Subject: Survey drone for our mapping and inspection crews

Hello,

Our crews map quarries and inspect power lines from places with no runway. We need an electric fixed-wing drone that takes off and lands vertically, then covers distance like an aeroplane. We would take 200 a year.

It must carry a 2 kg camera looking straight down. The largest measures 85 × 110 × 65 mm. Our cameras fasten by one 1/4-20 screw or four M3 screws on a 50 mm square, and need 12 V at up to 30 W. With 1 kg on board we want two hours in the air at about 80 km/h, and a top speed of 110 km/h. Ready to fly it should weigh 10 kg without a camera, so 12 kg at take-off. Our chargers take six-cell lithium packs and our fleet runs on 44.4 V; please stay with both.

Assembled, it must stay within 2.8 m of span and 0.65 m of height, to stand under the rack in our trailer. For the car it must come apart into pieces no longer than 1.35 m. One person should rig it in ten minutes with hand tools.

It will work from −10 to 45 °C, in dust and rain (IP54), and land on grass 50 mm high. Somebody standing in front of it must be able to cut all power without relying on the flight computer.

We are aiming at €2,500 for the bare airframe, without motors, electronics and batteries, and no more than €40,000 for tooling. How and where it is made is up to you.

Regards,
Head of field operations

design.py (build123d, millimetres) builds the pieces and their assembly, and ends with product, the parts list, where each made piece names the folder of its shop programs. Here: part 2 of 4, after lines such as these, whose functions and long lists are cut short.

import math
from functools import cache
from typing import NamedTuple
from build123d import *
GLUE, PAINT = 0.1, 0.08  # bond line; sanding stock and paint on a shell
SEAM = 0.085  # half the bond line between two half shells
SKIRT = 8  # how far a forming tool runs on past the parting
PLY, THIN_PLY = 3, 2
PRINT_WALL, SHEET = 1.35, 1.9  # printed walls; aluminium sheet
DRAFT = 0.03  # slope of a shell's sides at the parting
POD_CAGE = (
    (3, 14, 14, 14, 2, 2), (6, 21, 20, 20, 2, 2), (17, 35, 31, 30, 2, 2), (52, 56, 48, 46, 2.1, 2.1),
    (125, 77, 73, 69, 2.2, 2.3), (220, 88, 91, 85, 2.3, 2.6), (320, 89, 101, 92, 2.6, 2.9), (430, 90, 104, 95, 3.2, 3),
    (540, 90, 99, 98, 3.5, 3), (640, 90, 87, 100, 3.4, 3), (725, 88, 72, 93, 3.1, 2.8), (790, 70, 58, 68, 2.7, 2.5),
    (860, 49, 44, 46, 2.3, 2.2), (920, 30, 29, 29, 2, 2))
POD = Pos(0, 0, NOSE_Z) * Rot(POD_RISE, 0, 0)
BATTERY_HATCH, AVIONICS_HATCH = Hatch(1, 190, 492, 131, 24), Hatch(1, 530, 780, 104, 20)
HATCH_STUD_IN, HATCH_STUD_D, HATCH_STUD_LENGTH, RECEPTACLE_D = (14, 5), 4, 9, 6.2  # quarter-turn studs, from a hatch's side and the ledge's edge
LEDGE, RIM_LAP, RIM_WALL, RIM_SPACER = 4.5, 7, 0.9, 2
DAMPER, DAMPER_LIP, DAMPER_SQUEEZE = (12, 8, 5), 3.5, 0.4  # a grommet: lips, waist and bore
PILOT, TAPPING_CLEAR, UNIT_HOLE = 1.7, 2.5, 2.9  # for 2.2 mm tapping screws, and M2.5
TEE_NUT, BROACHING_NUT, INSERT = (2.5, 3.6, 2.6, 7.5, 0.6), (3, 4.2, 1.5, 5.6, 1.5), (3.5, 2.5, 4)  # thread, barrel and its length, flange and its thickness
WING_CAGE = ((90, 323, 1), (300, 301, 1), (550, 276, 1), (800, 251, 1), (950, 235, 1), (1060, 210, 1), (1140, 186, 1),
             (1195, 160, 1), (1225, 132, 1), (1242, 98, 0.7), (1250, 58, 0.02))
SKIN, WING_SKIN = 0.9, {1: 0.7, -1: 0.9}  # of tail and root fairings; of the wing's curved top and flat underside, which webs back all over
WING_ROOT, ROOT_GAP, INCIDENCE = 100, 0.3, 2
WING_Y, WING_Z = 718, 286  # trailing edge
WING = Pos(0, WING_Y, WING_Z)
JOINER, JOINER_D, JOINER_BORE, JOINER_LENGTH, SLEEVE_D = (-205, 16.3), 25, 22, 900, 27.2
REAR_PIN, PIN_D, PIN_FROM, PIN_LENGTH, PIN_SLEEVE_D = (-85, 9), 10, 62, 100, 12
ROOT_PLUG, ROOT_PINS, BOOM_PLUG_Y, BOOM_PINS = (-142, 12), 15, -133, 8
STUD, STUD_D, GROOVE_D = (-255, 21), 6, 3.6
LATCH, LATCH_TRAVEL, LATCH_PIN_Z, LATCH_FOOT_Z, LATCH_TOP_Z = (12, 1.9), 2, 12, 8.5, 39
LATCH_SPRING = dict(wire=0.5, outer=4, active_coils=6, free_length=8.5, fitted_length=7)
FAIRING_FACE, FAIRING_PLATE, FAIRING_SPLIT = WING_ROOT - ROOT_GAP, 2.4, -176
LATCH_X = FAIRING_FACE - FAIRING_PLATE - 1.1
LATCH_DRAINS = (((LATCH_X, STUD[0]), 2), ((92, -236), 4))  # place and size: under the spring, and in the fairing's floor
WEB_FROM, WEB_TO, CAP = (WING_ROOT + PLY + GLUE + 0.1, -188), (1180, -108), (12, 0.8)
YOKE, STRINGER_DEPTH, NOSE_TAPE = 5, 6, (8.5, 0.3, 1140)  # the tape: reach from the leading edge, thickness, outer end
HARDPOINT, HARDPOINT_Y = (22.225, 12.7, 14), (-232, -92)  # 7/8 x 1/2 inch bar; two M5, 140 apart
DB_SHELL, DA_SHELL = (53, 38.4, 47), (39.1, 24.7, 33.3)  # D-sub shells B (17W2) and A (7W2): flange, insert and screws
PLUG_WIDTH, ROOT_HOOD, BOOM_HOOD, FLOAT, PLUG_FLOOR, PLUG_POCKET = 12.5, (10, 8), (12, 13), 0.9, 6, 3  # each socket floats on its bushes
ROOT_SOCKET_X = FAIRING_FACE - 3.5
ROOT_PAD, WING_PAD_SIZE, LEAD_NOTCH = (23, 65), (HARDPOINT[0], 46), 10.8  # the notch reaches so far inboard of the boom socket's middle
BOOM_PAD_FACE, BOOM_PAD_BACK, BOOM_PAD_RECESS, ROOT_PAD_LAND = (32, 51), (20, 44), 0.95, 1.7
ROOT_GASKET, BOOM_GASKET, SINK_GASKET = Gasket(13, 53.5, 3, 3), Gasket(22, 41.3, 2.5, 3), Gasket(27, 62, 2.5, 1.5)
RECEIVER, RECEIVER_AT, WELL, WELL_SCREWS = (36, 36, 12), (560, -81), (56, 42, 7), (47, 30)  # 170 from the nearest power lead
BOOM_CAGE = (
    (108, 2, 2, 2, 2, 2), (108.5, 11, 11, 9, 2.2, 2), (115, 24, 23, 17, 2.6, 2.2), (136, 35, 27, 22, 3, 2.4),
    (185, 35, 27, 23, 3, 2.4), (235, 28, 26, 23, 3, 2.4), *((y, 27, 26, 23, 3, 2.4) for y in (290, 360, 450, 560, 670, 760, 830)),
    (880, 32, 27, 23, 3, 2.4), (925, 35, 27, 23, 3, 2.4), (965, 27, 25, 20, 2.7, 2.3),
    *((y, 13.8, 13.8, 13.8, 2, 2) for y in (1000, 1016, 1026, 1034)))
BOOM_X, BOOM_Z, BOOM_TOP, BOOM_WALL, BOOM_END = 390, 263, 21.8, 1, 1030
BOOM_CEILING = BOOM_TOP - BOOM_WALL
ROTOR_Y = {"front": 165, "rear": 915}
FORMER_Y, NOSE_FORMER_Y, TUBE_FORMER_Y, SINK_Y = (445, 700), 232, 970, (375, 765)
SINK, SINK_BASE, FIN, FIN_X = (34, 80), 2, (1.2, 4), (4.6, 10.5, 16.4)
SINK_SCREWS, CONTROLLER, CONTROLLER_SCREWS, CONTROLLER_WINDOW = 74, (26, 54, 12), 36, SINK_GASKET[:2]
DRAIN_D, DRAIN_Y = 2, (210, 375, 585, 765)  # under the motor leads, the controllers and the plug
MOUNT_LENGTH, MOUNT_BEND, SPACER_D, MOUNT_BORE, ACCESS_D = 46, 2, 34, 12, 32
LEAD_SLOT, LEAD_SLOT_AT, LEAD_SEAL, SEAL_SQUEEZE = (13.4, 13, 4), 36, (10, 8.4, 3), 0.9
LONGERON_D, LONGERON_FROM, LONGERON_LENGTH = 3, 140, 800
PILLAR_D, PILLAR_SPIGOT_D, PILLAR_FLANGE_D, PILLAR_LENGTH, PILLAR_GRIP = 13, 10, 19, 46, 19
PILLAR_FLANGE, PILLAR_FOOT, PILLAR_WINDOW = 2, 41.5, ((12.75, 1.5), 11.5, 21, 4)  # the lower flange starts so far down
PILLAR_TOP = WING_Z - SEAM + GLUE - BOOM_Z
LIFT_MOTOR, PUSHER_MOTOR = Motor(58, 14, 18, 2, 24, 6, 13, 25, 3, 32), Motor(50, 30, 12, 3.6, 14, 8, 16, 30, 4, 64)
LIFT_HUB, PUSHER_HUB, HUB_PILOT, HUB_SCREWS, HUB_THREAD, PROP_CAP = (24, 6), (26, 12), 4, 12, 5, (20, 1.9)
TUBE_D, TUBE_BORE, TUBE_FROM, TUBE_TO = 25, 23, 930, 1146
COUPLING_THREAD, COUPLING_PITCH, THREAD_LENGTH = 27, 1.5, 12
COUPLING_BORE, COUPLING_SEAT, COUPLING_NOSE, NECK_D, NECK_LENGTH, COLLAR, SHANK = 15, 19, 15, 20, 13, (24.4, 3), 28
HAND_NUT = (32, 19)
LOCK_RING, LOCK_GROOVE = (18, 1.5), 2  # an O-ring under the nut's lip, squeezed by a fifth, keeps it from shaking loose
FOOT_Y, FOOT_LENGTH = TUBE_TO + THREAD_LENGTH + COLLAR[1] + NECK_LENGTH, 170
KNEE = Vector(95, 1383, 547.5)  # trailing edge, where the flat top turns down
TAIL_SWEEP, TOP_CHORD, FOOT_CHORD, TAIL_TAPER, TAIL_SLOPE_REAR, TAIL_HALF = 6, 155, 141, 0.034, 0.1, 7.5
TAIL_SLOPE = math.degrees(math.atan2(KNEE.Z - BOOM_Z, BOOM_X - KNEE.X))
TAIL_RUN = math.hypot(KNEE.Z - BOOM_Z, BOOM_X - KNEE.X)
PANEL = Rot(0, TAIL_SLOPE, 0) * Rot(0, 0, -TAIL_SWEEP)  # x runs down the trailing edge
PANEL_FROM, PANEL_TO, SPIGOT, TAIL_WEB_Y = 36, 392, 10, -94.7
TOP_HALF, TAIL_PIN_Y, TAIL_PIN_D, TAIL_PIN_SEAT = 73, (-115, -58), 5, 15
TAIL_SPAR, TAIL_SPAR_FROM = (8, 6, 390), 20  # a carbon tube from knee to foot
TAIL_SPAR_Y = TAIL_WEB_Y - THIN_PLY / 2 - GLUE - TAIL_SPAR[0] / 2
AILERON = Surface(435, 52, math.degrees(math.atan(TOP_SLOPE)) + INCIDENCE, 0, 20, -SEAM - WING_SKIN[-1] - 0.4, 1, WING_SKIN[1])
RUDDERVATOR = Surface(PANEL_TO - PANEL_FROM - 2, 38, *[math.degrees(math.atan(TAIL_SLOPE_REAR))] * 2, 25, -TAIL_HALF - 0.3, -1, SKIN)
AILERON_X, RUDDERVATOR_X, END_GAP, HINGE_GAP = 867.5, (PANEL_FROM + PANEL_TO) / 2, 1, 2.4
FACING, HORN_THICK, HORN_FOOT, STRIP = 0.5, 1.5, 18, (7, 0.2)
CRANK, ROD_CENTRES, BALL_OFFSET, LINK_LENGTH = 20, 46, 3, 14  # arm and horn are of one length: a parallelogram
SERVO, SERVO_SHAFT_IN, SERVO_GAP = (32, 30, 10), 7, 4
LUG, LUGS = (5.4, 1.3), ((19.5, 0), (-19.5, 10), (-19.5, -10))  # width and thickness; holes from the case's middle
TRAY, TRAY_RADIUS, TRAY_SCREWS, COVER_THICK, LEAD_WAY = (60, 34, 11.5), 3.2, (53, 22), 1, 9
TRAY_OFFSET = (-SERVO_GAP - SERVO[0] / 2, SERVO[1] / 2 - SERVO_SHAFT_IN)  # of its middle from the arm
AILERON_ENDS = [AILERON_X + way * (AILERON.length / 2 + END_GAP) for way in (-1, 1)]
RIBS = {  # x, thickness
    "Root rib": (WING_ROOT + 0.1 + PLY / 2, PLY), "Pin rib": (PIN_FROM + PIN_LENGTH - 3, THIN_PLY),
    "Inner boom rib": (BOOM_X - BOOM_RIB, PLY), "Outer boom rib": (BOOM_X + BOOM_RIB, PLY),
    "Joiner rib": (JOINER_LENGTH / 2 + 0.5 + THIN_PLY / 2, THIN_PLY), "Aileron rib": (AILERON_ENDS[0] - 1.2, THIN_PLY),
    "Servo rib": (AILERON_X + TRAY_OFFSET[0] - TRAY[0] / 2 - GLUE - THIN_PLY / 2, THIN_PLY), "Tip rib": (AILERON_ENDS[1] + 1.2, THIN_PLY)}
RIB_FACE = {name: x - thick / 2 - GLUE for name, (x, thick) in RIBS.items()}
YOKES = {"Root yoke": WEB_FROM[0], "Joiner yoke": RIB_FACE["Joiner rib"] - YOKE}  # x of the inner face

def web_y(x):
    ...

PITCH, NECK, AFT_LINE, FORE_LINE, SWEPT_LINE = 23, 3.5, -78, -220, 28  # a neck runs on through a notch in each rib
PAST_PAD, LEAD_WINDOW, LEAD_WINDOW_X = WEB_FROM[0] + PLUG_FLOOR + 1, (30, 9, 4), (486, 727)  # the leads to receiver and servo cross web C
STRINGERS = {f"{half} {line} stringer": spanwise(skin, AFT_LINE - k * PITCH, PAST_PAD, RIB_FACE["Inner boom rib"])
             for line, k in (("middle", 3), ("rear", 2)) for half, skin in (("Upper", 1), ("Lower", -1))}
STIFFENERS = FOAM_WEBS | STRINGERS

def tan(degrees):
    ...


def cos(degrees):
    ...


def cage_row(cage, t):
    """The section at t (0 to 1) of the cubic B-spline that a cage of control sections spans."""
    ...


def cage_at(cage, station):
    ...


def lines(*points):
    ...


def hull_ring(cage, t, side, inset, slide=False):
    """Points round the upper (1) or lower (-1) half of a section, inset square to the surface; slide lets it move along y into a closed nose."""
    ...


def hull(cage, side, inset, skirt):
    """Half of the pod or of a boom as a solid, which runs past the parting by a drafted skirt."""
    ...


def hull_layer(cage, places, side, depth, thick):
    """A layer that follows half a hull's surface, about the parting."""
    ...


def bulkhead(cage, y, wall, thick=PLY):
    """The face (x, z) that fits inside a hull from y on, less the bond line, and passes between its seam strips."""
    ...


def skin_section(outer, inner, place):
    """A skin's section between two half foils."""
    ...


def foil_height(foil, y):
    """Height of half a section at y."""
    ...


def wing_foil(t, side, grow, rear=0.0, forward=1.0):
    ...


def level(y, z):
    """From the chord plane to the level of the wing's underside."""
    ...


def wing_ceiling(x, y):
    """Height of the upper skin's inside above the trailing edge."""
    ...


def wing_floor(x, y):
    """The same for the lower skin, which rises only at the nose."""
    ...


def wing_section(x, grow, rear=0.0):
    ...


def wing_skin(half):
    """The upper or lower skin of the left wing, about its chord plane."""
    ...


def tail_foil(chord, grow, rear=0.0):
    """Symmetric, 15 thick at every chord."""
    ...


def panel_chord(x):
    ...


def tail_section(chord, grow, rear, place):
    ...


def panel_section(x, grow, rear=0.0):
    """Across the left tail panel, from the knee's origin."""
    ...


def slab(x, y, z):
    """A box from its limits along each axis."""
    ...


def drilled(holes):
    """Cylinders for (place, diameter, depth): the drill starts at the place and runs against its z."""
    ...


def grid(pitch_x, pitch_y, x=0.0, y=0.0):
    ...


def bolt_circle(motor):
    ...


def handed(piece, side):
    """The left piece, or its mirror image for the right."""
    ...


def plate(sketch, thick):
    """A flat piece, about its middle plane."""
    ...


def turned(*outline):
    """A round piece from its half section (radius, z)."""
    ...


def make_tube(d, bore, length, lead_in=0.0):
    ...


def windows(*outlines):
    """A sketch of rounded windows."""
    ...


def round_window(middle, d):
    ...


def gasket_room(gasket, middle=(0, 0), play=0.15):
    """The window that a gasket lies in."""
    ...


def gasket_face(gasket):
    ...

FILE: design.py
def pod_half_width(y, z):
    at = (POD.inverse() * Pos(0, y, z)).position
    _, half, up, _, n, _ = cage_row(POD_CAGE, cage_at(POD_CAGE, at.Y))
    return (half - DRAFT * at.Z) * (1 - (at.Z / up) ** n) ** (1 / n)


def fairing_edge():
    """Where the pod meets the inside of the root fairing's top, seen from above."""
    foil = [level(*p) for p in wing_foil(cage_at(WING_CAGE, WING_ROOT), 1, SKIN - 1, 4)]
    places = [foil[0][0] * (1 - share) + 4 * share for share in (0.002, 0.01, 0.025, 0.05, 0.09, 0.15, 0.25, 0.4, 0.6, 0.8, 1)]
    return [(pod_half_width(WING_Y + y, WING_Z + foil_height(foil, y)) + GLUE, y) for y in places]


def flange_window(shell, middle=(0, 0)):
    return middle, PLUG_WIDTH + 2 * FLOAT, shell[0] + 2 * FLOAT, 2


def hood_windows(shell, hood):
    """A D-sub's hood passes between the pilot holes of its two screws."""
    return [((0, 0), hood[0] + 2 * FLOAT, shell[1] + 2 + 2 * FLOAT, 2), *[round_window((0, way * shell[2] / 2), PILOT) for way in (1, -1)]]


def notched(window, reach):
    """A window drawn out inboard, for the leads that lie along the hood's side as it goes in."""
    (x, y), width, length, radius = window
    return (x + (width / 2 - reach) / 2, y), width / 2 + reach, length, radius


def lying(window, at):
    """A window turned on its side, about a place."""
    (x, y), width, length, radius = window
    return (at[0] + y, at[1] + x), length, width, radius


@cache
def make_root_fairing(end, side):
    """Fills the corner between pod and wing; the front part holds the latch, the rear part the socket."""
    if side < 0:
        return handed(make_root_fairing(end, 1), side)
    face, floor = Plane.YZ.offset(FAIRING_FACE), Plane.YZ.offset(FAIRING_FACE - FAIRING_PLATE)
    with BuildPart() as fairing:
        extrude(face * wing_section(WING_ROOT, SKIN), amount=60, dir=(-1, 0, 0))
        extrude(floor * wing_section(WING_ROOT, SKIN - PRINT_WALL, -14), amount=60, dir=(-1, 0, 0), mode=Mode.SUBTRACT)
        if end == "front":  # a wall keeps rain that enters at the latch from the socket's back
            with BuildSketch(floor):
                add(wing_section(WING_ROOT, SKIN - 0.5, -14))
                with Locations((FAIRING_SPLIT, 20)):
                    Rectangle(2 * PRINT_WALL + GLUE, 60, mode=Mode.INTERSECT)
            extrude(amount=-60)
        add(slab((0, 200), (-400, FAIRING_SPLIT - 0.05) if end == "front" else (FAIRING_SPLIT + 0.05, 10), (-10, 50)), mode=Mode.INTERSECT)
        if end == "front":  # the latch's guide
            with BuildSketch(floor):
                add(wing_section(WING_ROOT, SKIN - 0.5, -14))
                with Locations((STUD[0], 20)):
                    Rectangle(LATCH[0] + 5, 60, mode=Mode.INTERSECT)
            extrude(amount=-4.8)
            with BuildSketch(Plane.XY.offset(LATCH_FOOT_Z - LATCH_TRAVEL - 0.05)):  # its floor takes the finger's force
                side_wall = [(LATCH_X + dx, LATCH[0] / 2 + 0.25 - lip) for dx, lip in ((1.1, 0), (-0.9, 0), (-3.9, 3))]
                Polygon(*[(x, STUD[0] + way * y) for way in (1, -1) for x, y in side_wall[::way]], align=None)
            extrude(amount=50, dir=(0, 0, 1), mode=Mode.SUBTRACT)
            add(drilled([(Pos(LATCH_X, STUD[0], 50), LATCH_SPRING["outer"] + 0.6, 50 - LATCH_FOOT_Z + LATCH_SPRING["fitted_length"])]), mode=Mode.SUBTRACT)
            add(drilled([(Pos(*at, LATCH_FOOT_Z), d, 10) for at, d in LATCH_DRAINS]), mode=Mode.SUBTRACT)
            holes = [round_window(JOINER, SLEEVE_D + 0.3), round_window(STUD, STUD_D + 0.5), round_window((STUD[0], LATCH_PIN_Z), 2.1)]
        else:
            seat = FAIRING_FACE - ROOT_SOCKET_X + 1  # the socket is screwed into a pocket from outside
            extrude(face * windows((ROOT_PLUG, DB_SHELL[0] + 6, 19, 2)), amount=seat + PLUG_FLOOR, dir=(-1, 0, 0))
            extrude(face * windows(lying(flange_window(DB_SHELL), ROOT_PLUG)), amount=seat, dir=(-1, 0, 0), mode=Mode.SUBTRACT)
            holes = [round_window(REAR_PIN, PIN_SLEEVE_D + 0.3), *[lying(window, ROOT_PLUG) for window in hood_windows(DB_SHELL, ROOT_HOOD)]]
        extrude(face * windows(*holes), amount=12, dir=(-1, 0, 0), mode=Mode.SUBTRACT)
        add(WING.inverse() * POD * hull(POD_CAGE, 1, -GLUE, SKIRT), mode=Mode.SUBTRACT)
        with BuildSketch():  # no feather edge where the top runs out on the pod
            with BuildLine():
                edge = Spline(*fairing_edge())
                Polyline(edge @ 1, (0, (edge @ 1).Y), (0, (edge @ 0).Y), edge @ 0)
            make_face()
        extrude(amount=60, both=True, mode=Mode.SUBTRACT)
        if end == "rear":
            floor_edge = [(pod_half_width(WING_Y + y, WING_Z - 0.9) + GLUE, y) for y in range(-120, 0, 10)]
            with BuildSketch(Plane.XY.offset(-2)):
                Polygon((0, -120), *floor_edge, (0, -10), align=None)
            extrude(amount=2.45, dir=(0, 0, 1), mode=Mode.SUBTRACT)
    return fairing.part


LATCH_BITE = (STUD_D - GROOVE_D) / 2 - 0.1


@cache
def make_latch_plate():
    """Its top is the release button."""
    with BuildSketch() as sketch:
        with Locations((0, LATCH_FOOT_Z)):
            Rectangle(LATCH[0], LATCH_TOP_Z - LATCH_FOOT_Z, align=(Align.CENTER, Align.MIN))
        fillet(sketch.vertices().group_by(Axis.Y)[-1], 3)
        with Locations((0, LATCH_FOOT_Z)):
            Rectangle(2, 4)  # guides the spring
        with Locations((0, STUD[1] + LATCH_BITE + 0.7)):
            SlotCenterToCenter(1, STUD_D + 0.4, rotation=90, mode=Mode.SUBTRACT)
        with Locations((0, LATCH_PIN_Z + LATCH_TRAVEL / 2 + 0.3)):
            SlotCenterToCenter(LATCH_TRAVEL + 0.4, 2.2, rotation=90, mode=Mode.SUBTRACT)
    return plate(sketch.sketch, LATCH[1])


# ---------------------------------------------------------------- control surfaces

def face_z(surface, side, y, grow):
    """Height of a wedge's top (1) or bottom (-1) at y, grown from the inside of the fixed skin."""
    angle = surface.top if side > 0 else surface.bottom
    return side * ((SEAM + grow) / cos(angle) - y * tan(angle))


def hinge_of(surface):
    y = -surface.chord - 1.1
    return Vector(0, y, face_z(surface, 1, y, 0.1))


def shaft_of(surface):
    hinge, z = hinge_of(surface), surface.cover + SERVO[2] / 2 + GLUE
    return Vector(0, hinge.Y - math.sqrt(ROD_CENTRES ** 2 - (hinge.Z - z) ** 2), z)


def chin_of(surface):
    """The lower face starts here, so that the nose clears the web at full throw."""
    return -surface.chord + (face_z(surface, 1, -surface.chord, surface.skin) - face_z(surface, -1, -surface.chord, surface.skin)) * tan(surface.throw + 4)


def wedge(surface, top=0.0):
    """The section (y, z) between the two facings."""
    grow = surface.skin - FACING - 0.05
    return [(y, face_z(surface, side, y, grow - top * (side > 0))) for y, side in ((-4, 1), (0.5 - surface.chord, 1), (chin_of(surface), -1), (-4, -1))]


def facing_width(surface, side):
    return surface.chord / cos(surface.top) if side > 0 else -chin_of(surface) / cos(surface.bottom)


def facing_place(surface, side):
    return Pos(0, 0, face_z(surface, side, 0, surface.skin - FACING / 2)) * Rot(-surface.top if side > 0 else surface.bottom, 0, 0)


@cache
def make_facing(surface, side):
    width = facing_width(surface, side)
    with BuildSketch() as sketch:
        Rectangle(surface.length, width, align=(Align.CENTER, Align.MAX))
        if side < 0:
            with Locations((0, -width)):
                Rectangle(HORN_THICK + 2 * GLUE, 2 * HORN_FOOT + 1, mode=Mode.SUBTRACT)
    return plate(sketch.sketch, FACING)


def core_length(surface):
    return (surface.length - HORN_THICK) / 2 - 0.05


@cache
def make_core(surface):
    with BuildPart() as core:
        with BuildSketch(Plane.YZ):
            Polygon(*wedge(surface), align=None)
        extrude(amount=core_length(surface) / 2, both=True)
    return core.part


@cache
def make_horn(surface):
    tail, nose, chin, heel = wedge(surface, STRIP[1] + 0.1)
    eye, root = hinge_of(surface) - Vector(0, 0, CRANK), chin[0] + HORN_FOOT
    cut_off = [(y, z + (b[1] - z) * (-14 - y) / (b[0] - y)) for (y, z), b in ((tail, nose), (heel, chin))]
    with BuildSketch() as sketch:
        Polygon((-14, cut_off[0][1]), nose, chin, (eye.Y - 1, eye.Z + 3), (eye.Y + 1, eye.Z - 3),
                (root, face_z(surface, -1, root, surface.skin - FACING - 0.05)), (-14, cut_off[1][1]), align=None)
        with Locations((eye.Y, eye.Z)):
            Circle(3.5)
            Circle(1.1, mode=Mode.SUBTRACT)
    return plate(sketch.sketch, HORN_THICK)


@cache
def make_hinge_strip(surface):
    """Aramid tape under the fixed skin and the top facing"""
    edge = -surface.chord - HINGE_GAP
    run = ((edge - STRIP[0], 0), (edge + 0.6, 0), (-surface.chord - 0.3, surface.skin - FACING), (STRIP[0] - surface.chord, surface.skin - FACING))
    with BuildPart() as strip:
        with BuildSketch(Plane.YZ):
            Polygon(*[(y, face_z(surface, 1, y, grow - 0.02)) for y, grow in run],
                    *[(y, face_z(surface, 1, y, grow - STRIP[1])) for y, grow in run[::-1]], align=None)
        extrude(amount=surface.length / 2, both=True)
    return strip.part


def rear_web_y(surface):
    return -surface.chord - HINGE_GAP - 0.2 - THIN_PLY / 2


@cache
def make_rear_web(surface):
    """Closes the skins ahead of the hinge"""
    y = rear_web_y(surface) + THIN_PLY / 2
    low, high = face_z(surface, -1, y, -0.05), face_z(surface, 1, y, -STRIP[1] - 0.03)
    return plate(windows(((0, (low + high) / 2), surface.length + 2 * END_GAP + 2 * GLUE, high - low, 0)), THIN_PLY)


def tray_place(surface):
    """The middle of the servo tray's rim."""
    return Pos(surface.way * TRAY_OFFSET[0], shaft_of(surface).Y + TRAY_OFFSET[1], surface.cover)


def tray_window(surface, x):
    at = tray_place(surface).position
    return (x + at.X, at.Y), TRAY[0] + 2 * GLUE, TRAY[1] + 2 * GLUE, TRAY_RADIUS + GLUE


LUG_SEAT = GLUE + (SERVO[2] + LUG[1]) / 2


@cache
def make_servo_tray():
    """The servo lies in it either way round, screwed down by its three lugs."""
    half, reach = SERVO[0] / 2 + 0.15, LUGS[0][0] + 3.5
    with BuildPart() as tray:
        with BuildSketch():
            RectangleRounded(TRAY[0], TRAY[1], TRAY_RADIUS)
        extrude(amount=TRAY[2])
        with BuildSketch():
            Rectangle(2 * reach, SERVO[1] + 0.3)
        extrude(amount=LUG_SEAT, mode=Mode.SUBTRACT)
        with BuildSketch():
            with Locations((-half, 0)):
                Rectangle(half + reach, SERVO[1] + 0.3, align=(Align.MIN, Align.CENTER))
            with Locations((half, 0)):
                Rectangle(10, LUG[0], align=(Align.MIN, Align.CENTER), mode=Mode.SUBTRACT)
        extrude(amount=SERVO[2] + 2 * GLUE, mode=Mode.SUBTRACT)
        add(drilled([(Pos(x, y, 8), PILOT, 8) for x, y in grid(*TRAY_SCREWS)] + [(Pos(x, y, TRAY[2]), PILOT, 8) for x, y in LUGS]), mode=Mode.SUBTRACT)
        add(slab((-TRAY[0], 0), (-LEAD_WAY / 2, LEAD_WAY / 2), (0, LEAD_WAY)), mode=Mode.SUBTRACT)  # lead and plug go down into it with the servo
    return tray.part


@cache
def make_servo_cover():
    with BuildSketch() as sketch:
        RectangleRounded(TRAY[0] + 3, TRAY[1] + 6, TRAY_RADIUS)
        add(windows(((-TRAY_OFFSET[0], -TRAY_OFFSET[1]), 3.2, 16, 1), *[round_window(at, TAPPING_CLEAR) for at in grid(*TRAY_SCREWS)]), mode=Mode.SUBTRACT)
    return plate(sketch.sketch, COVER_THICK)


# ---------------------------------------------------------------- wing

def wing_windows(side):
    """The aileron's cut-out; below also the wells of servo and receiver, and the boom's plug and pillars."""
    found = [((AILERON_X, 0), AILERON_ENDS[1] - AILERON_ENDS[0], 2 * (AILERON.chord + HINGE_GAP), 3.3)]
    if side < 0:
        flat = lambda middle, *size: ((middle[0], middle[1] * cos(INCIDENCE)), *size)
        found += [flat(*tray_window(AILERON, AILERON_X)), flat(*notched(flange_window(DA_SHELL, (BOOM_X, BOOM_PLUG_Y)), LEAD_NOTCH)),
                  flat(RECEIVER_AT, WELL[0] + 2 * GLUE, WELL[1] + 2 * GLUE, TRAY_RADIUS + GLUE)]
        found += [flat(*round_window((BOOM_X, y), PILLAR_SPIGOT_D + 0.8)) for y in HARDPOINT_Y]
    return found

@cache
def make_wing_skin(half, side):
    """The upper (1) or lower (-1) skin."""
    if side < 0:
        return handed(make_wing_skin(half, 1), side)
    with BuildPart() as skin:
        add(wing_skin(half))
        split(bisect_by=Plane.YZ.offset(WING_ROOT))
        extrude(windows(*wing_windows(half)), amount=50, both=True, mode=Mode.SUBTRACT)
    return skin.part


WEB_SWEEP = math.degrees(math.atan2(WEB_TO[1] - WEB_FROM[1], WEB_TO[0] - WEB_FROM[0]))
WEB_STATIONS = [WEB_FROM[0] + (WEB_TO[0] - WEB_FROM[0]) * k / 16 for k in range(17)]
WEB_FOOT = -SEAM + 2 * GLUE + CAP[1]
WEB = WING * Pos(*WEB_FROM, 0) * Rot(0, 0, WEB_SWEEP)


def cap_underside(x, across):
    """Height of the upper spar cap's lower face, so far aft of the web."""
    front, rear = (wing_ceiling(x, web_y(x) + way * CAP[0] / 2) for way in (-1, 1))
    return (front + rear) / 2 + (rear - front) * across / CAP[0] - GLUE - CAP[1]


@cache
def make_upper_cap(side):
    """Unidirectional carbon that follows the skin"""
    if side < 0:
        return handed(make_upper_cap(1), side)
    with BuildPart() as cap:
        for x in WEB_STATIONS:
            with BuildSketch(Plane.YZ.offset(x)):
                Polygon(*[(web_y(x) + way * CAP[0] / 2, cap_underside(x, way * CAP[0] / 2) + lift)
                          for way, lift in ((-1, 0), (1, 0), (1, CAP[1]), (-1, CAP[1]))], align=None)
        loft()
    return cap.part


@cache
def make_lower_cap():
    return plate(Pos(0.6, 0) * windows((((WEB_TO[0] - WEB_FROM[0]) / 2, 0), WEB_TO[0] - WEB_FROM[0], CAP[0], 0)), CAP[1])


def rib_joint_z(x):
    """Ribs are slotted from above and the web from below, to this height."""
    return round(cap_underside(x, 0) / 2)


@cache
def make_main_web():
    along = lambda x: (x - WEB_FROM[0]) / cos(WEB_SWEEP)
    with BuildSketch() as sketch:
        with BuildLine():
            top = Spline(*[(max(along(x), 0.1), cap_underside(x, THIN_PLY / 2) - 0.06) for x in WEB_STATIONS])
            Polyline(top @ 0, ((top @ 0).X, WEB_FOOT), ((top @ 1).X, WEB_FOOT), top @ 1)
        make_face()
        for x, thick in list(RIBS.values())[1:]:
            with Locations((along(x), 0)):
                Rectangle(thick + 0.4, 2 * rib_joint_z(x) + 0.2, mode=Mode.SUBTRACT)
    return plate(sketch.sketch, THIN_PLY)


def stiffener_y(name, x):
    _, (x0, y0), (x1, y1) = STIFFENERS[name]
    return y0 + (y1 - y0) * (x - x0) / (x1 - x0)


def stiffener_places(name):
    _, start, end = STIFFENERS[name]
    return pair(WING * Pos(*start, 0) * Rot(0, 0, math.degrees(math.atan2(end[1] - start[1], end[0] - start[0]))) * Rot(90, 0, 0), flip="z")


def stiffener_heights(name, x):
    """Its lower and upper edge."""
    skin, faces = STIFFENERS[name][0], [stiffener_y(name, x) + way * THIN_PLY / 2 for way in (1, -1)]
    low, high = max(wing_floor(x, y) for y in faces) + GLUE, min(wing_ceiling(x, y) for y in faces) - GLUE
    if not skin:
        return low, high
    edge = high if skin > 0 else low
    return sorted((edge, edge - skin * STRINGER_DEPTH if name in STRINGERS else JOINER[1] + skin * (SLEEVE_D / 2 + GLUE)))


def neck_of(name, x):
    """The skin along which it crosses the rib at x, and the height at which the two are halved."""
    skin = STIFFENERS[name][0] or 1
    return skin, stiffener_heights(name, x)[skin > 0] - skin * NECK


def crossed_ribs(start, end):
    return [name for name, (x, _) in RIBS.items() if start < x < end]


def web_cutouts(name):
    """Two webs stand on the receiver's well and the servo's tray, and one lets their leads through."""
    tray_x, seat = AILERON_X + TRAY_OFFSET[0], lambda x, length, high: ((x, 0), length + 4 * GLUE, 2 * (AILERON.cover + high + GLUE), 0)
    seats = [seat(RECEIVER_AT[0], WELL[0], WELL[2]), seat(tray_x, TRAY[0], TRAY[2])]
    return {"Foam web B": [*seats, seat(RECEIVER_AT[0], RECEIVER[0] + 1, RECEIVER[2] + 0.5)],
            "Foam web C": [*seats, *[((x, 9.5), *LEAD_WINDOW) for x in LEAD_WINDOW_X]]}.get(name, [])


@cache
def make_stiffener(name):
    """A foam web or a stringer"""
    _, start, end = STIFFENERS[name]
    along = lambda x: (x - start[0]) * math.dist(start, end) / (end[0] - start[0])
    count = math.ceil((end[0] - start[0]) / 40)
    places = [start[0] + GLUE + (end[0] - start[0] - 2 * GLUE) * k / count for k in range(count + 1)]
    with BuildSketch() as sketch:
        with BuildLine():
            low, high = (Spline(*[(along(x), stiffener_heights(name, x)[edge]) for x in places]) for edge in (0, 1))
            for t in (0, 1):
                Line(low @ t, high @ t)
        make_face()
        for x, thick in (RIBS[rib] for rib in crossed_ribs(start[0], end[0])):
            skin, joint = neck_of(name, x)
            add(windows(((along(x), joint - skin * 20), thick + 4 * GLUE, 40, 0)), mode=Mode.SUBTRACT)
        for (x, z), *size in web_cutouts(name):
            add(windows(((along(x), z), *size)), mode=Mode.SUBTRACT)
    return plate(sketch.sketch, THIN_PLY)


REAR_SPAR_JOINT_Z = 6


@cache
def make_rear_spar():
    """Carries the aileron's web on to the root"""
    start, end = WEB_FROM[0], RIB_FACE["Aileron rib"]
    with BuildSketch() as sketch:
        with Locations((start, GLUE - SEAM)):
            Rectangle(end - start, wing_ceiling(end, rear_web_y(AILERON) + THIN_PLY / 2) + SEAM - 2 * GLUE, align=Align.MIN)
        for x, thick in (RIBS[name] for name in crossed_ribs(start, end)):
            with Locations((x, 0)):
                Rectangle(thick + 2 * GLUE, 2 * REAR_SPAR_JOINT_Z + 2 * GLUE, mode=Mode.SUBTRACT)
    return plate(sketch.sketch, THIN_PLY)


@cache
def make_yoke(name):
    """Fills the spar from cap to cap and cups the sleeve, at each end of the joiner's bearing."""
    x = YOKES[name]
    front, rear = JOINER[0] + 7, web_y(x) - THIN_PLY / 2 - 0.05
    top = [(web_y(x) + across, cap_underside(x + YOKE, across) - GLUE / 2) for across in (rear - web_y(x), 0.5 - CAP[0] / 2)]
    with BuildSketch() as sketch:
        Polygon((front, WEB_FOOT), (rear, WEB_FOOT), *top, (front, min(top[1][1], wing_ceiling(x + YOKE, front) - 1)), align=None)
        with Locations(JOINER):
            Circle(SLEEVE_D / 2 + GLUE, mode=Mode.SUBTRACT)
    return plate(sketch.sketch, YOKE)


@cache
def make_nose_tape(side):
    """Laid into the lower skin's nose and cured."""
    if side < 0:
        return handed(make_nose_tape(1), side)
    start, end = (cage_at(WING_CAGE, x) for x in (WEB_FROM[0] + 0.2, NOSE_TAPE[2]))
    sections = []
    for t in (start + (end - start) * k / 14 for k in range(15)):
        x, faces = cage_row(WING_CAGE, t)[0], []
        for grow in (-1.5 * GLUE, -1.5 * GLUE - NOSE_TAPE[1]):
            noses = {half: Edge.make_bezier(*[Vector(x, y, half * z) for y, z in wing_foil(t, half, grow)[:5]]).trim(0, share) for half, share in ((-1, 0.16), (1, 0.04))}
            faces.append([noses[-1], *lines(noses[-1] @ 0, noses[1] @ 0), noses[1]])
        sections.append(Wire([*faces[0], *faces[1], *(Edge.make_line(faces[0][k] @ 1, faces[1][k] @ 1) for k in (0, 2))]))
    return Solid.make_loft(sections)


@cache
def make_rib(name):
    x, thick = RIBS[name]
    outer = x + thick / 2
    chord, web = cage_row(WING_CAGE, cage_at(WING_CAGE, outer))[1], web_y(x)

    def bay(front, rear):
        high = round(min(wing_ceiling(outer, front), wing_ceiling(outer, rear)) - 12)
        return ((front + rear) / 2, 5 + high / 2), rear - front, high, min(high, rear - front) / 2 - 0.5

    sleeve, pin, loom = round_window(JOINER, SLEEVE_D + 2 * GLUE), round_window(REAR_PIN, PIN_D + 2 * GLUE), ((-131, 12), 48, 10, 4.5)
    holes = {"Root rib": [sleeve, pin, round_window(STUD, STUD_D + 2 * GLUE), lying(gasket_room(ROOT_GASKET), ROOT_PLUG)],
             "Pin rib": [sleeve, pin, ((ROOT_PLUG[0], 13.5), 46, 12, 5), bay(-285, -248)],
             "Inner boom rib": [sleeve, loom], "Outer boom rib": [sleeve, loom],
             "Joiner rib": [bay(-143, -105), bay(-262, -224)],
             "Aileron rib": [bay(-137, -105), bay(-195, -158), bay(-240, -202)],
             "Servo rib": [((tray_place(AILERON).position.Y, 5.5), LEAD_WAY + 1, 5.5, 2), bay(-178, -146), bay(-222, -193)],
             "Tip rib": [bay(-97, -82), bay(-162, -126)]}[name]
    with BuildSketch() as sketch:
        add(wing_section(outer, -GLUE, -AILERON.chord - 12 if name == "Servo rib" else -12))
        if name != "Root rib":
            half = CAP[0] / 2 + 0.4
            Polygon(*[(web + way * half, z or cap_underside(outer, way * half) - GLUE) for way, z in ((-1, 0), (1, 0), (1, 50), (-1, 50))], align=None, mode=Mode.SUBTRACT)
            add(windows(((web, 0), 2 * half, 2 * WEB_FOOT, 0), ((web, rib_joint_z(x) + 20), THIN_PLY + 0.35, 40, 0), ((-chord, 0), 2 * NOSE_TAPE[0], 80, 0)), mode=Mode.SUBTRACT)
        for stiffener, (_, start, end) in STIFFENERS.items():
            if name in crossed_ribs(start[0], end[0]):
                skin, joint = neck_of(stiffener, x)
                add(windows(((stiffener_y(stiffener, x), joint + skin * (10 - GLUE)), THIN_PLY + 0.4, 20, 0)), mode=Mode.SUBTRACT)
        if name in crossed_ribs(WEB_FROM[0], RIB_FACE["Aileron rib"]):
            add(windows(((rear_web_y(AILERON), REAR_SPAR_JOINT_Z + 10), THIN_PLY + 2 * GLUE, 20, 0)), mode=Mode.SUBTRACT)
        add(windows(*holes), mode=Mode.SUBTRACT)
    return plate(sketch.sketch, thick)


@cache
def make_receiver_well():
    """Open to the upper skin, through which the patch antenna sees the sky."""
    with BuildPart() as well:
        with BuildSketch():
            RectangleRounded(WELL[0], WELL[1], TRAY_RADIUS)
            add(windows(((0, 0), RECEIVER[0] + 4, RECEIVER[1] + 1, 3), *[round_window(at, PILOT) for at in grid(*WELL_SCREWS)]), mode=Mode.SUBTRACT)
        extrude(amount=WELL[2])
    return well.part


@cache
def make_receiver_cover():
    """Carries the receiver"""
    with BuildSketch() as sketch:
        RectangleRounded(WELL[0] + 3, WELL[1] + 3, TRAY_RADIUS)
        add(windows(*[round_window(at, TAPPING_CLEAR) for at in grid(*WELL_SCREWS)]), mode=Mode.SUBTRACT)
    return plate(sketch.sketch, COVER_THICK)


@cache
def make_hardpoint():
    """Potted between the boom ribs, tapped M5"""
    with BuildPart() as block:
        Box(*HARDPOINT, align=(Align.CENTER, Align.CENTER, Align.MIN))
        Cylinder(2.5, 3 * HARDPOINT[2], mode=Mode.SUBTRACT)
    return block.part


STUD_X = WING_ROOT + 0.1 + PLY + GLUE
STUD_GROOVE = (STUD_X - LATCH_X - LATCH[1] / 2 - 0.45, STUD_X - LATCH_X + LATCH[1] / 2 + 0.3)
WING_STUD = ((0, -2), (6, -2), (6, 0), (STUD_D / 2, 0), (STUD_D / 2, STUD_GROOVE[0]), (GROOVE_D / 2, STUD_GROOVE[0]),
             (GROOVE_D / 2, STUD_GROOVE[1]), (STUD_D / 2, STUD_GROOVE[1]), (STUD_D / 2, 10), (1.2, 14), (0, 14))


@cache
def make_wing_stud():
    """Its cone pushes the latch plate down, which then rises into the groove."""
    return turned(*WING_STUD)


@cache
def make_root_plug_pad():
    """Its land stands in the root rib's window and carries the gasket."""
    with BuildPart() as pad:
        with BuildSketch():
            RectangleRounded(*ROOT_PAD, 2)
            add(windows(*hood_windows(DB_SHELL, ROOT_HOOD)), mode=Mode.SUBTRACT)
        extrude(amount=PLUG_FLOOR)
        extrude(gasket_face(ROOT_GASKET), amount=-ROOT_PAD_LAND)
    return pad.part


@cache
def make_plug_pad():
    """Bonded between the boom ribs. It is open inboard, so the boom socket goes in and comes out with its leads on."""
    hood, *pilots = hood_windows(DA_SHELL, BOOM_HOOD)
    with BuildPart() as pad:
        with BuildSketch():
            RectangleRounded(*WING_PAD_SIZE, 2)
            add(windows(notched(hood, WING_PAD_SIZE[0]), *pilots), mode=Mode.SUBTRACT)
        extrude(amount=PLUG_POCKET + PLUG_FLOOR)
        extrude(windows(flange_window(DA_SHELL)), amount=PLUG_POCKET, mode=Mode.SUBTRACT)
    return pad.part


@cache
def make_boom_plug_pad():
    """Bonded under the boom's roof, it seats the gasket."""
    with BuildPart() as pad:
        with BuildSketch(Plane.XY.offset(PLUG_POCKET + PLUG_FLOOR)):
            RectangleRounded(*BOOM_PAD_BACK, 3)
        with BuildSketch(Plane.XY.offset(2)):
            RectangleRounded(*BOOM_PAD_FACE, 3)
        loft()
        with BuildSketch():
            RectangleRounded(*BOOM_PAD_FACE, 3)
        extrude(amount=2)
        extrude(windows(*hood_windows(DA_SHELL, BOOM_HOOD)), amount=PLUG_POCKET + PLUG_FLOOR, mode=Mode.SUBTRACT)
        extrude(windows(flange_window(DA_SHELL)), amount=PLUG_POCKET, mode=Mode.SUBTRACT)
        extrude(windows(gasket_room(BOOM_GASKET)), amount=BOOM_PAD_RECESS, mode=Mode.SUBTRACT)
    return pad.part


# ---------------------------------------------------------------- booms

def boom_windows(side):
    if side < 0:  # with its plug out, the key reaches a motor's screws through a large hole
        return [round_window((0, y), ACCESS_D) for y in ROTOR_Y.values()] + [round_window((0, WING_Y + y), PILLAR_D + 2 * GLUE) for y in HARDPOINT_Y]
    found = [round_window((0, y), SPACER_D + 2 * GLUE) for y in ROTOR_Y.values()]
    found += [((0, y + way * LEAD_SLOT_AT), *LEAD_SLOT) for y, way in zip(ROTOR_Y.values(), (1, -1))]
    found += [gasket_room(SINK_GASKET, (0, y)) for y in SINK_Y] + [round_window((0, WING_Y + y), PILLAR_SPIGOT_D + 2 * GLUE) for y in HARDPOINT_Y]
    return found + [gasket_room(BOOM_GASKET, (0, WING_Y + BOOM_PLUG_Y))]


def boom_holes(side):
    """For the heat sinks' screws above, and drains below."""
    if side < 0:
        return [(Pos(0, y, -25) * Rot(180, 0, 0), DRAIN_D, 5) for y in DRAIN_Y]
    return [(Pos(0, y + way * SINK_SCREWS / 2, BOOM_TOP + 1), UNIT_HOLE, 4) for y in SINK_Y for way in (1, -1)]


def boom_body(side, inset, skirt):
    """The top is cut flat, for motors, heat sinks and wing."""
    body = hull(BOOM_CAGE, side, inset, skirt)
    return body.split(Plane.XY.offset(BOOM_TOP - inset), Keep.BOTTOM) if side > 0 else body


@cache
def make_boom_shell(side):
    with BuildPart() as shell:
        add(boom_body(side, 0, SKIRT / 2))
        add(boom_body(side, BOOM_WALL, SKIRT), mode=Mode.SUBTRACT)
        add(slab((-50, 50), (0, BOOM_END), sorted((side * SEAM, side * 50))), mode=Mode.INTERSECT)
        extrude(windows(*boom_windows(side)), amount=50, both=True, mode=Mode.SUBTRACT)
        add(drilled(boom_holes(side)), mode=Mode.SUBTRACT)
    return shell.part


def longerons(side):
    """(x, z) of the two rods that are bonded along the upper (1) or lower (-1) shell."""
    at = hull_ring(BOOM_CAGE, cage_at(BOOM_CAGE, FORMER_Y[0]), side, BOOM_WALL + GLUE + LONGERON_D / 2)[3 if side > 0 else 4]
    return [(way * at.X, at.Z) for way in (1, -1)]


@cache
def make_access_plug(y):
    """A blind grommet: flange, waist and lip take the boom's curve."""
    places = [cage_at(BOOM_CAGE, y + 7 * k) for k in range(-3, 4)]
    with BuildPart() as plug:
        extrude(windows(round_window((0, y), ACCESS_D + 5)), amount=-40)
        add(hull_layer(BOOM_CAGE, places, -1, -0.9, 3), mode=Mode.INTERSECT)
        for d, depth, thick in ((ACCESS_D, -0.05, BOOM_WALL + 0.1), (ACCESS_D + 1.4, BOOM_WALL / 2, 2)):
            add(hull_layer(BOOM_CAGE, places, -1, depth, thick).cut(*drilled([(Pos(0, y, 0), d, 40)])), mode=Mode.SUBTRACT)
    return plug.part


@cache
def make_lead_seal():
    """Foam that closes the slot round a motor's three leads, which slant through it."""
    with BuildSketch() as sketch:
        RectangleRounded(LEAD_SLOT[0] + 2 * SEAL_SQUEEZE, LEAD_SLOT[1] + 2 * SEAL_SQUEEZE, LEAD_SLOT[2] + SEAL_SQUEEZE)
        Rectangle(*LEAD_SEAL[:2], mode=Mode.SUBTRACT)
    return plate(sketch.sketch, LEAD_SEAL[2])


LONGERON_SEAT = (LONGERON_D + GLUE) / 2


def former_face(y, thick, top, *openings, notch=30):
    """Across a boom; the longerons lie in its corners."""
    with BuildSketch() as sketch:
        add(bulkhead(BOOM_CAGE, y, BOOM_WALL, thick))
        with Locations((0, top)):
            Rectangle(100, 20, align=(Align.CENTER, Align.MIN), mode=Mode.SUBTRACT)
        add(windows(*openings), mode=Mode.SUBTRACT)
        if y < LONGERON_FROM + LONGERON_LENGTH:
            add(windows(*[((x + math.copysign(notch / 2 - LONGERON_SEAT, x), z + math.copysign(15 - LONGERON_SEAT, z)), notch, 30, LONGERON_SEAT)
                          for x, z in longerons(1) + longerons(-1)]), mode=Mode.SUBTRACT)
    return sketch.sketch


TUBE_SEAT = round_window((0, 0), TUBE_D + 2 * GLUE)


@cache
def make_former(y):
    return plate(former_face(y, PLY, BOOM_CEILING - GLUE, TUBE_SEAT if y == TUBE_FORMER_Y else ((0, 1.6), 34, 30, 9)), PLY)


@cache
def make_sink_frame():
    """Doubles the boom round the controller's opening, and seats the gasket."""
    with BuildSketch() as sketch:
        RectangleRounded(SINK[0] + 2, SINK[1] + 8, 4)
        RectangleRounded(*CONTROLLER_WINDOW, 2, mode=Mode.SUBTRACT)
        with GridLocations(0, SINK_SCREWS, 1, 2):
            Circle(TEE_NUT[1] / 2, mode=Mode.SUBTRACT)
    return plate(sketch.sketch, PLY)


def sink_section():
    right = [(x + dx * FIN[0] / 2, SINK_BASE + dz * FIN[1]) for x in FIN_X for dx, dz in ((-1, 0), (-1, 1), (1, 1), (1, 0))][:-1] + [(SINK[0] / 2, 0)]
    return right[::-1] + [(-x, z) for x, z in right]


def sink_holes():
    return [(Pos(0, way * pitch / 2, SINK_BASE), UNIT_HOLE, SINK_BASE + 2) for pitch in (SINK_SCREWS, CONTROLLER_SCREWS) for way in (1, -1)]


@cache
def make_heat_sink():
    """The lid of a controller's opening."""
    with BuildPart() as sink:
        with BuildSketch(Plane.XZ):
            Polygon(*sink_section(), align=None)
        extrude(amount=SINK[1] / 2, both=True)
        add(drilled(sink_holes()), mode=Mode.SUBTRACT)
    return sink.part


MOUNT_TOP = BOOM_CEILING - GLUE
MOUNT_KNEE = MOUNT_TOP - SHEET - MOUNT_BEND  # where its bends end
MOUNT_WIDTH = 2 * (longerons(1)[0][0] - LONGERON_SEAT)


def mount_holes():
    """Four M3 on the motor's 25 mm circle."""
    return windows(round_window((0, 0), MOUNT_BORE), *[round_window(at, 3.4) for at in bolt_circle(LIFT_MOTOR)])


def mount_flange(end, way):
    """The front (-1) or rear (1) flange is a former; the last one takes the tail tube."""
    y = ROTOR_Y[end] + way * (MOUNT_LENGTH - SHEET) / 2 - SHEET / 2
    return former_face(y, SHEET, MOUNT_KNEE, TUBE_SEAT if (end, way) == ("rear", 1) else ((0, -1), 44, 21, 9))


@cache
def make_motor_mount(end):
    """A saddle under the boom's top. Its shoulders bear on the upper longerons, and its flanges are bonded to all four and to both shells."""
    with BuildPart() as mount:
        with BuildSketch(Plane.YZ):
            with Locations((0, MOUNT_TOP)):
                RectangleRounded(MOUNT_LENGTH, 20, MOUNT_BEND + SHEET, align=(Align.CENTER, Align.MAX))
            with Locations((0, MOUNT_TOP - SHEET)):
                RectangleRounded(MOUNT_LENGTH - 2 * SHEET, 20, MOUNT_BEND, align=(Align.CENTER, Align.MAX), mode=Mode.SUBTRACT)
            with Locations((0, MOUNT_KNEE)):
                Rectangle(2 * MOUNT_LENGTH, 40, align=(Align.CENTER, Align.MAX), mode=Mode.SUBTRACT)
        extrude(amount=MOUNT_WIDTH / 2, both=True)
        for way in (1, -1):
            extrude(Plane.XZ.offset(-way * MOUNT_LENGTH / 2) * mount_flange(end, way), amount=SHEET, dir=(0, -way, 0))
        extrude(mount_holes(), amount=BOOM_TOP, mode=Mode.SUBTRACT)
    return mount.part


@cache
def make_motor_spacer():
    """Lifts the motor clear of the shell"""
    with BuildSketch() as sketch:
        Circle(SPACER_D / 2)
        add(mount_holes(), mode=Mode.SUBTRACT)
    return plate(sketch.sketch, SHEET)


PILLAR_SHOULDER = BOOM_CEILING - GLUE - PILLAR_TOP
PILLAR_WAIST = (PILLAR_SHOULDER - PILLAR_FLANGE, -PILLAR_FOOT)
BOOM_PILLAR = ((2.75, 0), (PILLAR_SPIGOT_D / 2 - 0.4, 0), (PILLAR_SPIGOT_D / 2, -0.4), (PILLAR_SPIGOT_D / 2, PILLAR_SHOULDER),
               (PILLAR_FLANGE_D / 2, PILLAR_SHOULDER), (PILLAR_FLANGE_D / 2, PILLAR_WAIST[0]), *[(PILLAR_D / 2, z) for z in PILLAR_WAIST],
               (PILLAR_FLANGE_D / 2, -PILLAR_FOOT), *[(d / 2, -PILLAR_FOOT - PILLAR_FLANGE) for d in (PILLAR_FLANGE_D, PILLAR_D)],
               (PILLAR_D / 2, 0.4 - PILLAR_LENGTH), (PILLAR_D / 2 - 0.4, -PILLAR_LENGTH), (5, -PILLAR_LENGTH), (5, -PILLAR_GRIP), (2.75, -PILLAR_GRIP))
PILLAR_FORMER_Y = [WING_Y + y + way * (PILLAR_D / 2 + GLUE + PLY / 2) - PLY / 2 for y in HARDPOINT_Y for way in (-1, 1)]


@cache
def make_boom_pillar():
    """A spool on the M5 screw. Two formers lie between its flanges, so it bears on them upward and downward."""
    return turned(*BOOM_PILLAR)


@cache
def make_pillar_former():
    (x, z), *size = PILLAR_WINDOW
    chord = math.ceil(math.sqrt(PILLAR_FLANGE_D ** 2 - PILLAR_D ** 2))
    seats = [((0, PILLAR_TOP + at + way * (5 - GLUE / 2)), chord, 10, 0) for at, way in zip(PILLAR_WAIST, (1, -1))]
    lead_ways = [((way * x, z), *size) for way in (1, -1)]
    return plate(former_face(PILLAR_FORMER_Y[1], PLY, BOOM_CEILING - GLUE, *lead_ways, *seats, notch=LONGERON_D + 2.5 * GLUE), PLY)


@cache
def make_propeller_cap():
    with BuildSketch() as sketch:
        Circle(PROP_CAP[0] / 2)
        with GridLocations(HUB_SCREWS, 0, 2, 1):
            Circle(1.65, mode=Mode.SUBTRACT)
    return plate(sketch.sketch, PROP_CAP[1])


# ---------------------------------------------------------------- tail

# Half sections of the coupling; z runs aft from the end of the tail tube
JOINT_Z = THREAD_LENGTH
COUPLING_SLEEVE = ((COUPLING_BORE / 2, -SHANK), (TUBE_BORE / 2 - 0.55, -SHANK), (TUBE_BORE / 2 - 0.05, 0.5 - SHANK), (TUBE_BORE / 2 - 0.05, 0),
                   (COUPLING_THREAD / 2 - 1, 0), (COUPLING_THREAD / 2, 1), (COUPLING_THREAD / 2, JOINT_Z - 1), (COUPLING_THREAD / 2 - 1, JOINT_Z),
                   (COUPLING_SEAT / 2 + 0.5, JOINT_Z), (COUPLING_SEAT / 2, JOINT_Z - 0.5), (COUPLING_SEAT / 2, JOINT_Z - COUPLING_NOSE - 0.5),
                   (COUPLING_BORE / 2, JOINT_Z - COUPLING_NOSE - 0.5))
LIP_Z = JOINT_Z + COLLAR[1]
SPIGOT_END = LIP_Z + NECK_LENGTH + SHANK
COUPLING_SPIGOT = ((COUPLING_BORE / 2, JOINT_Z - COUPLING_NOSE), (COUPLING_SEAT / 2 - 0.8, JOINT_Z - COUPLING_NOSE),
                   (COUPLING_SEAT / 2 - 0.05, JOINT_Z - COUPLING_NOSE + 2), (COUPLING_SEAT / 2 - 0.05, JOINT_Z), (COLLAR[0] / 2, JOINT_Z),
                   (COLLAR[0] / 2, LIP_Z), (NECK_D / 2, LIP_Z), (NECK_D / 2, SPIGOT_END - 0.5), (NECK_D / 2 - 0.5, SPIGOT_END), (COUPLING_BORE / 2, SPIGOT_END))
NUT_FROM, NUT_TO = LIP_Z + 3 - HAND_NUT[1], LIP_Z + 3
LOCK_Z = LIP_Z + 1.7
COUPLING_NUT = ((COUPLING_THREAD / 2, NUT_FROM), (HAND_NUT[0] / 2 - 1, NUT_FROM), (HAND_NUT[0] / 2, NUT_FROM + 1), (HAND_NUT[0] / 2, NUT_TO - 2),
                (HAND_NUT[0] / 2 - 2, NUT_TO), (NECK_D / 2 + 0.2, NUT_TO), (NECK_D / 2 + 0.2, LIP_Z + 0.5), (NECK_D / 2 + 0.7, LIP_Z),
                (COUPLING_THREAD / 2 + 0.2, LIP_Z), (COUPLING_THREAD / 2 + 0.2, LIP_Z - 4), (COUPLING_THREAD / 2, LIP_Z - 4))


@cache
def make_coupling_sleeve():
    """Bonded into the tail tube; M27 x 1.5 outside."""
    return turned(*COUPLING_SLEEVE)


@cache
def make_coupling_spigot():
    """Bonded into the tail's foot; the nut draws its collar onto the sleeve."""
    with BuildPart() as spigot:
        add(turned(*COUPLING_SPIGOT))
        add(Pos(0, 0, LOCK_Z - LOCK_GROOVE / 2) * make_tube(NECK_D + 2, LOCK_RING[0], LOCK_GROOVE), mode=Mode.SUBTRACT)
    return spigot.part


@cache
def make_coupling_nut():
    return turned(*COUPLING_NUT)


@cache
def make_tail_skin(half, side):
    """The outer (1) or inner (-1) skin of a sloping panel."""
    if side < 0:
        return handed(make_tail_skin(half, 1), side)
    with BuildPart() as skin:
        add(Solid.make_loft([skin_section(*(tail_foil(panel_chord(x), grow, -RUDDERVATOR.chord - HINGE_GAP) for grow in (SKIN, 0)),
                                          lambda y, z: Vector(x, y, half * z)) for x in (PANEL_FROM, PANEL_TO)], ruled=True))
        if half < 0:  # servo well
            extrude(windows(tray_window(RUDDERVATOR, RUDDERVATOR_X)), amount=20, both=True, mode=Mode.SUBTRACT)
    return skin.part


@cache
def make_tail_web():
    stations = [PANEL_FROM + SPIGOT + 0.3 + (PANEL_TO - PANEL_FROM - 2 * SPIGOT - 0.6) * k / 4 for k in range(5)]
    edge = [(x, min(foil_height(tail_foil(panel_chord(x), 0), TAIL_WEB_Y + way * THIN_PLY / 2) for way in (1, -1)) - 0.07) for x in stations]
    with BuildSketch() as sketch:
        Polygon(*[(x, -z) for x, z in edge], *edge[::-1], align=None)
    return plate(sketch.sketch, THIN_PLY)


def panel_spigot(x, way):
    """The lip that is bonded into the skins from x on, and the way through it."""
    return [Solid.make_loft([panel_section(at, grow, rear) for at in (x - way * back, x + way * reach)], ruled=True)
            for grow, rear, back, reach in ((-0.12, -48.5, 0.6, SPIGOT), (-0.12 - PRINT_WALL, -50, 3, SPIGOT + 1))]


def spar_socket():
    """The web across knee and foot that takes the tail spar's ends, and its bore."""
    d, _, length = TAIL_SPAR
    return (PANEL * slab((TAIL_SPAR_FROM - 3, TAIL_SPAR_FROM + length + 2), (TAIL_SPAR_Y - d / 2 - 2, TAIL_SPAR_Y + d / 2 + 2), (-10, 10)),
            *drilled([(PANEL * Pos(TAIL_SPAR_FROM - 0.3, TAIL_SPAR_Y, 0) * Rot(0, -90, 0), d + 0.25, length + 0.6)]))


@cache
def make_tail_top_skin():
    """A half of either face of the flat top, which has a seam in its middle."""
    with BuildPart() as skin:
        section = skin_section(*(tail_foil(TOP_CHORD, grow) for grow in (SKIN, 0)), lambda y, z: Vector(0, y, z))
        extrude(Face(section), amount=(TOP_HALF - GLUE) / 2, both=True)
    return skin.part

@cache
def make_tail_top_rib():
    with BuildSketch() as sketch:
        add(Face(tail_section(TOP_CHORD, -GLUE, -10, Vector)))
        add(windows(*[round_window((y, 0), TAIL_PIN_D + 2 * GLUE) for y in TAIL_PIN_Y], ((sum(TAIL_PIN_Y) / 2, 0), 36, 6, 2.5)), mode=Mode.SUBTRACT)
    return plate(sketch.sketch, THIN_PLY)


@cache
def make_tail_knee(side):
    if side < 0:
        return handed(make_tail_knee(1), side)
    face = TOP_HALF + 0.15 - KNEE.X

    def body(grow, rear, wall):
        return Solid.make_loft([tail_section(TOP_CHORD, grow, rear, lambda y, z: Vector(face + wall, y, z)),
                                tail_section(TOP_CHORD, grow, rear, lambda y, z: Vector(z * tan(TAIL_SLOPE / 2), y, z)),
                                panel_section(PANEL_FROM - 0.15 - wall, grow, rear)], ruled=True)

    lip, way_through = panel_spigot(PANEL_FROM - 0.15, 1)
    posts = [slab((face - 1, face + TAIL_PIN_SEAT + 2), (y - 4.5, y + 4.5), (-10, 10)) for y in TAIL_PIN_Y]
    socket, spar = spar_socket()
    with BuildPart() as knee:
        add(body(SKIN, 0, 0))
        add(body(SKIN - PRINT_WALL, -14, PRINT_WALL).cut(*posts, socket), mode=Mode.SUBTRACT)
        add(lip)
        add(way_through.cut(socket), mode=Mode.SUBTRACT)
        add(spar, mode=Mode.SUBTRACT)
        add(drilled([(Pos(face, y, 0) * Rot(0, -90, 0), TAIL_PIN_D + 0.25, TAIL_PIN_SEAT + 0.3) for y in TAIL_PIN_Y]), mode=Mode.SUBTRACT)
    return knee.part


@cache
def make_tail_foot(side):
    """The socket on the coupling, with the root of the sloping panel."""
    if side < 0:
        return handed(make_tail_foot(1), side)
    axis = Pos(BOOM_X - KNEE.X, FOOT_Y - KNEE.Y, BOOM_Z - KNEE.Z) * Rot(-90, 0, 0)

    def stub(grow, rear, wall):
        root = tail_section(FOOT_CHORD, grow, rear, lambda y, z: Vector(TAIL_RUN - wall, y - TAIL_RUN * tan(TAIL_SWEEP), z))
        return Solid.make_loft([panel_section(PANEL_TO + 0.15 + wall, grow, rear), Rot(0, TAIL_SLOPE, 0) * root], ruled=True)

    r = TUBE_D / 2
    with BuildPart() as body:
        with BuildSketch(Plane.XZ):
            with BuildLine():
                Polyline((2, FOOT_LENGTH), (0, FOOT_LENGTH), (0, 0), (r - 0.5, 0), (r, 0.5), (r, 80))
                TangentArc((r, 80), (2, FOOT_LENGTH), tangent=(0, 1))
            make_face()
        revolve(axis=Axis.Z)
    bore = turned((0, -1), (NECK_D / 2 + GLUE, -1), (NECK_D / 2 + GLUE, SHANK + 0.2), (9, SHANK + 0.2), (9, 100), (1.5, 118), (0, 119.5))
    lip, way_through = panel_spigot(PANEL_TO + 0.15, -1)
    socket, spar = spar_socket()
    with BuildPart() as foot:
        add(stub(SKIN, 0, 0))
        add(axis * body.part)
        add(lip)
        for room in (stub(SKIN - PRINT_WALL, -24, PRINT_WALL).cut(socket), way_through.cut(socket), axis * bore, spar):
            add(room, mode=Mode.SUBTRACT)
    return foot.part


# ---------------------------------------------------------------- bought pieces

@cache
def make_screw(kind, d, length):
    across, high = {"cap": {2: (3.8, 2), 2.5: (4.5, 2.5), 3: (5.5, 3), 4: (7, 4), 5: (8.5, 5)}, "button": {3: (5.7, 1.65)}, "tapping": {2.2: (4.2, 1.8)}}[kind][d]
    r = across / 2
    head = [(r, 0.9 * high), (0.9 * r, high)] if kind == "cap" else [(r, 0.3 * high), (0.8 * r, 0.7 * high), (0.5 * r, high)]
    tip = [(0.2, -length), (d / 2, 1.8 - length)] if kind == "tapping" else [(0.38 * d, -length), (d / 2, 0.12 * d - length)]
    with BuildPart() as screw:
        add(turned((0, -length), *tip, (d / 2, 0), (r, 0), *head, (0, high)))
        with BuildSketch(Plane.XY.offset(high)):
            if kind == "tapping":
                Rectangle(2, 0.5)
                Rectangle(0.5, 2)
            else:
                RegularPolygon(d * (0.4 if kind == "cap" else 0.33), 6, major_radius=False)
        extrude(amount=-0.55 * high, mode=Mode.SUBTRACT)
    return screw.part


@cache
def make_nut(d, flats, high, collar=0.0):
    with BuildPart() as nut:
        with BuildSketch():
            RegularPolygon(flats / 2, 6, major_radius=False)
        extrude(amount=high)
        if collar:
            Cylinder(0.46 * flats, high + collar, align=(Align.CENTER, Align.CENTER, Align.MIN))
        Cylinder(d / 2, 50, mode=Mode.SUBTRACT)
    return nut.part


@cache
def make_flanged_nut(d, barrel, length, flange, thick):
    """Its flange stands on z = 0, and its barrel goes down into the plate; prongs or knurl bite there"""
    return turned((d / 2, -length), (barrel / 2, -length), (barrel / 2, 0), (flange / 2, 0), (flange / 2, thick), (d / 2, thick))


@cache
def make_insert():
    outer, thread, length = INSERT
    return turned((thread / 2, 0), (outer / 2, 0), (outer / 2, -length), (thread / 2, -length))


@cache
def make_thumb_screw(head, length):
    """M3, with a knurled head."""
    return turned((0, -length), (1.15, -length), (1.5, 0.35 - length), (1.5, 0), (head / 2, 0), (head / 2, 2.6), (head / 2 - 0.4, 3), (0, 3))


@cache
def make_payload_screw():
    """M3."""
    head, neck, tip = DAMPER[0] / 2, DAMPER[2] / 2, -DAMPER_SHOULDER - 5
    with BuildPart() as screw:
        add(turned((0, tip), (1.15, tip), (1.5, tip + 0.35), (1.5, -DAMPER_SHOULDER), (neck, -DAMPER_SHOULDER), (neck, 0), (head, 0), (head, 1.2), (3, 3), (0, 3)))
        with BuildSketch(Plane.XY.offset(3)):
            RegularPolygon(2.5 / 2, 6, major_radius=False)
        extrude(amount=-2.2, mode=Mode.SUBTRACT)
    return screw.part


@cache
def make_hatch_stud():
    with BuildPart() as stud:
        add(turned((0, -HATCH_STUD_LENGTH), (1.2, -HATCH_STUD_LENGTH), (HATCH_STUD_D / 2, 0.8 - HATCH_STUD_LENGTH), (HATCH_STUD_D / 2, 0), (4, 0), (4, 0.4), (2.5, 1.2), (0, 1.4)))
        with Locations((0, 0, 1.4)):
            Box(1, 6, 1.8, mode=Mode.SUBTRACT)
    return stud.part


RECEPTACLE_SPIGOT, RECEPTACLE_LENGTH = BATTERY_HATCH.ledge + RIM_WALL - BATTERY_HATCH.wall + 0.1, 7


@cache
def make_hatch_receptacle():
    """Its spigot reaches through the ledge and stops the hatch"""
    return turned((HATCH_STUD_D / 2, 0), (RECEPTACLE_D / 2, 0), (RECEPTACLE_D / 2, -RECEPTACLE_SPIGOT), (4.5, -RECEPTACLE_SPIGOT), (4.5, -RECEPTACLE_SPIGOT - 1),
                  (RECEPTACLE_D / 2, -RECEPTACLE_SPIGOT - 1), (RECEPTACLE_D / 2, -RECEPTACLE_LENGTH), (HATCH_STUD_D / 2, -RECEPTACLE_LENGTH))


@cache
def make_o_ring(bore, cord):
    with BuildPart() as ring:
        Torus((bore + cord) / 2, cord / 2)
    return ring.part


def stator_top(motor):
    return 9 + motor.stack


@cache
def make_motor_base(motor):
    top = stator_top(motor) + 3
    bore, tube = motor.bearing / 2, motor.bearing / 2 + 2
    with BuildPart() as base:
        add(turned((bore, 0), (20, 0), (21, 1), (21, 6), (tube, 6), (tube, top), (bore, top), (bore, top - 5), (bore - 1, top - 5), (bore - 1, 5), (bore, 5)))
        with Locations(*bolt_circle(motor)):
            Cylinder(motor.screw / 2, 14, mode=Mode.SUBTRACT)
    return base.part


@cache
def make_motor_core(motor):
    """The laminated stator"""
    r = motor.d / 2 - 4
    with BuildPart() as core:
        with BuildSketch(Plane.XY.offset(9)):
            Circle(r)
            Circle(r - 1.2, mode=Mode.SUBTRACT)
            with PolarLocations(r, motor.teeth, 180 / motor.teeth):
                Rectangle(5, 2, mode=Mode.SUBTRACT)
            with PolarLocations(r - 0.6, motor.teeth):
                Rectangle(r - motor.bearing / 2 - 3, motor.tooth, align=(Align.MAX, Align.CENTER))
            Circle(motor.bearing / 2 + 4.5)
            Circle(motor.bearing / 2 + 2, mode=Mode.SUBTRACT)
        extrude(amount=motor.stack)
    return core.part
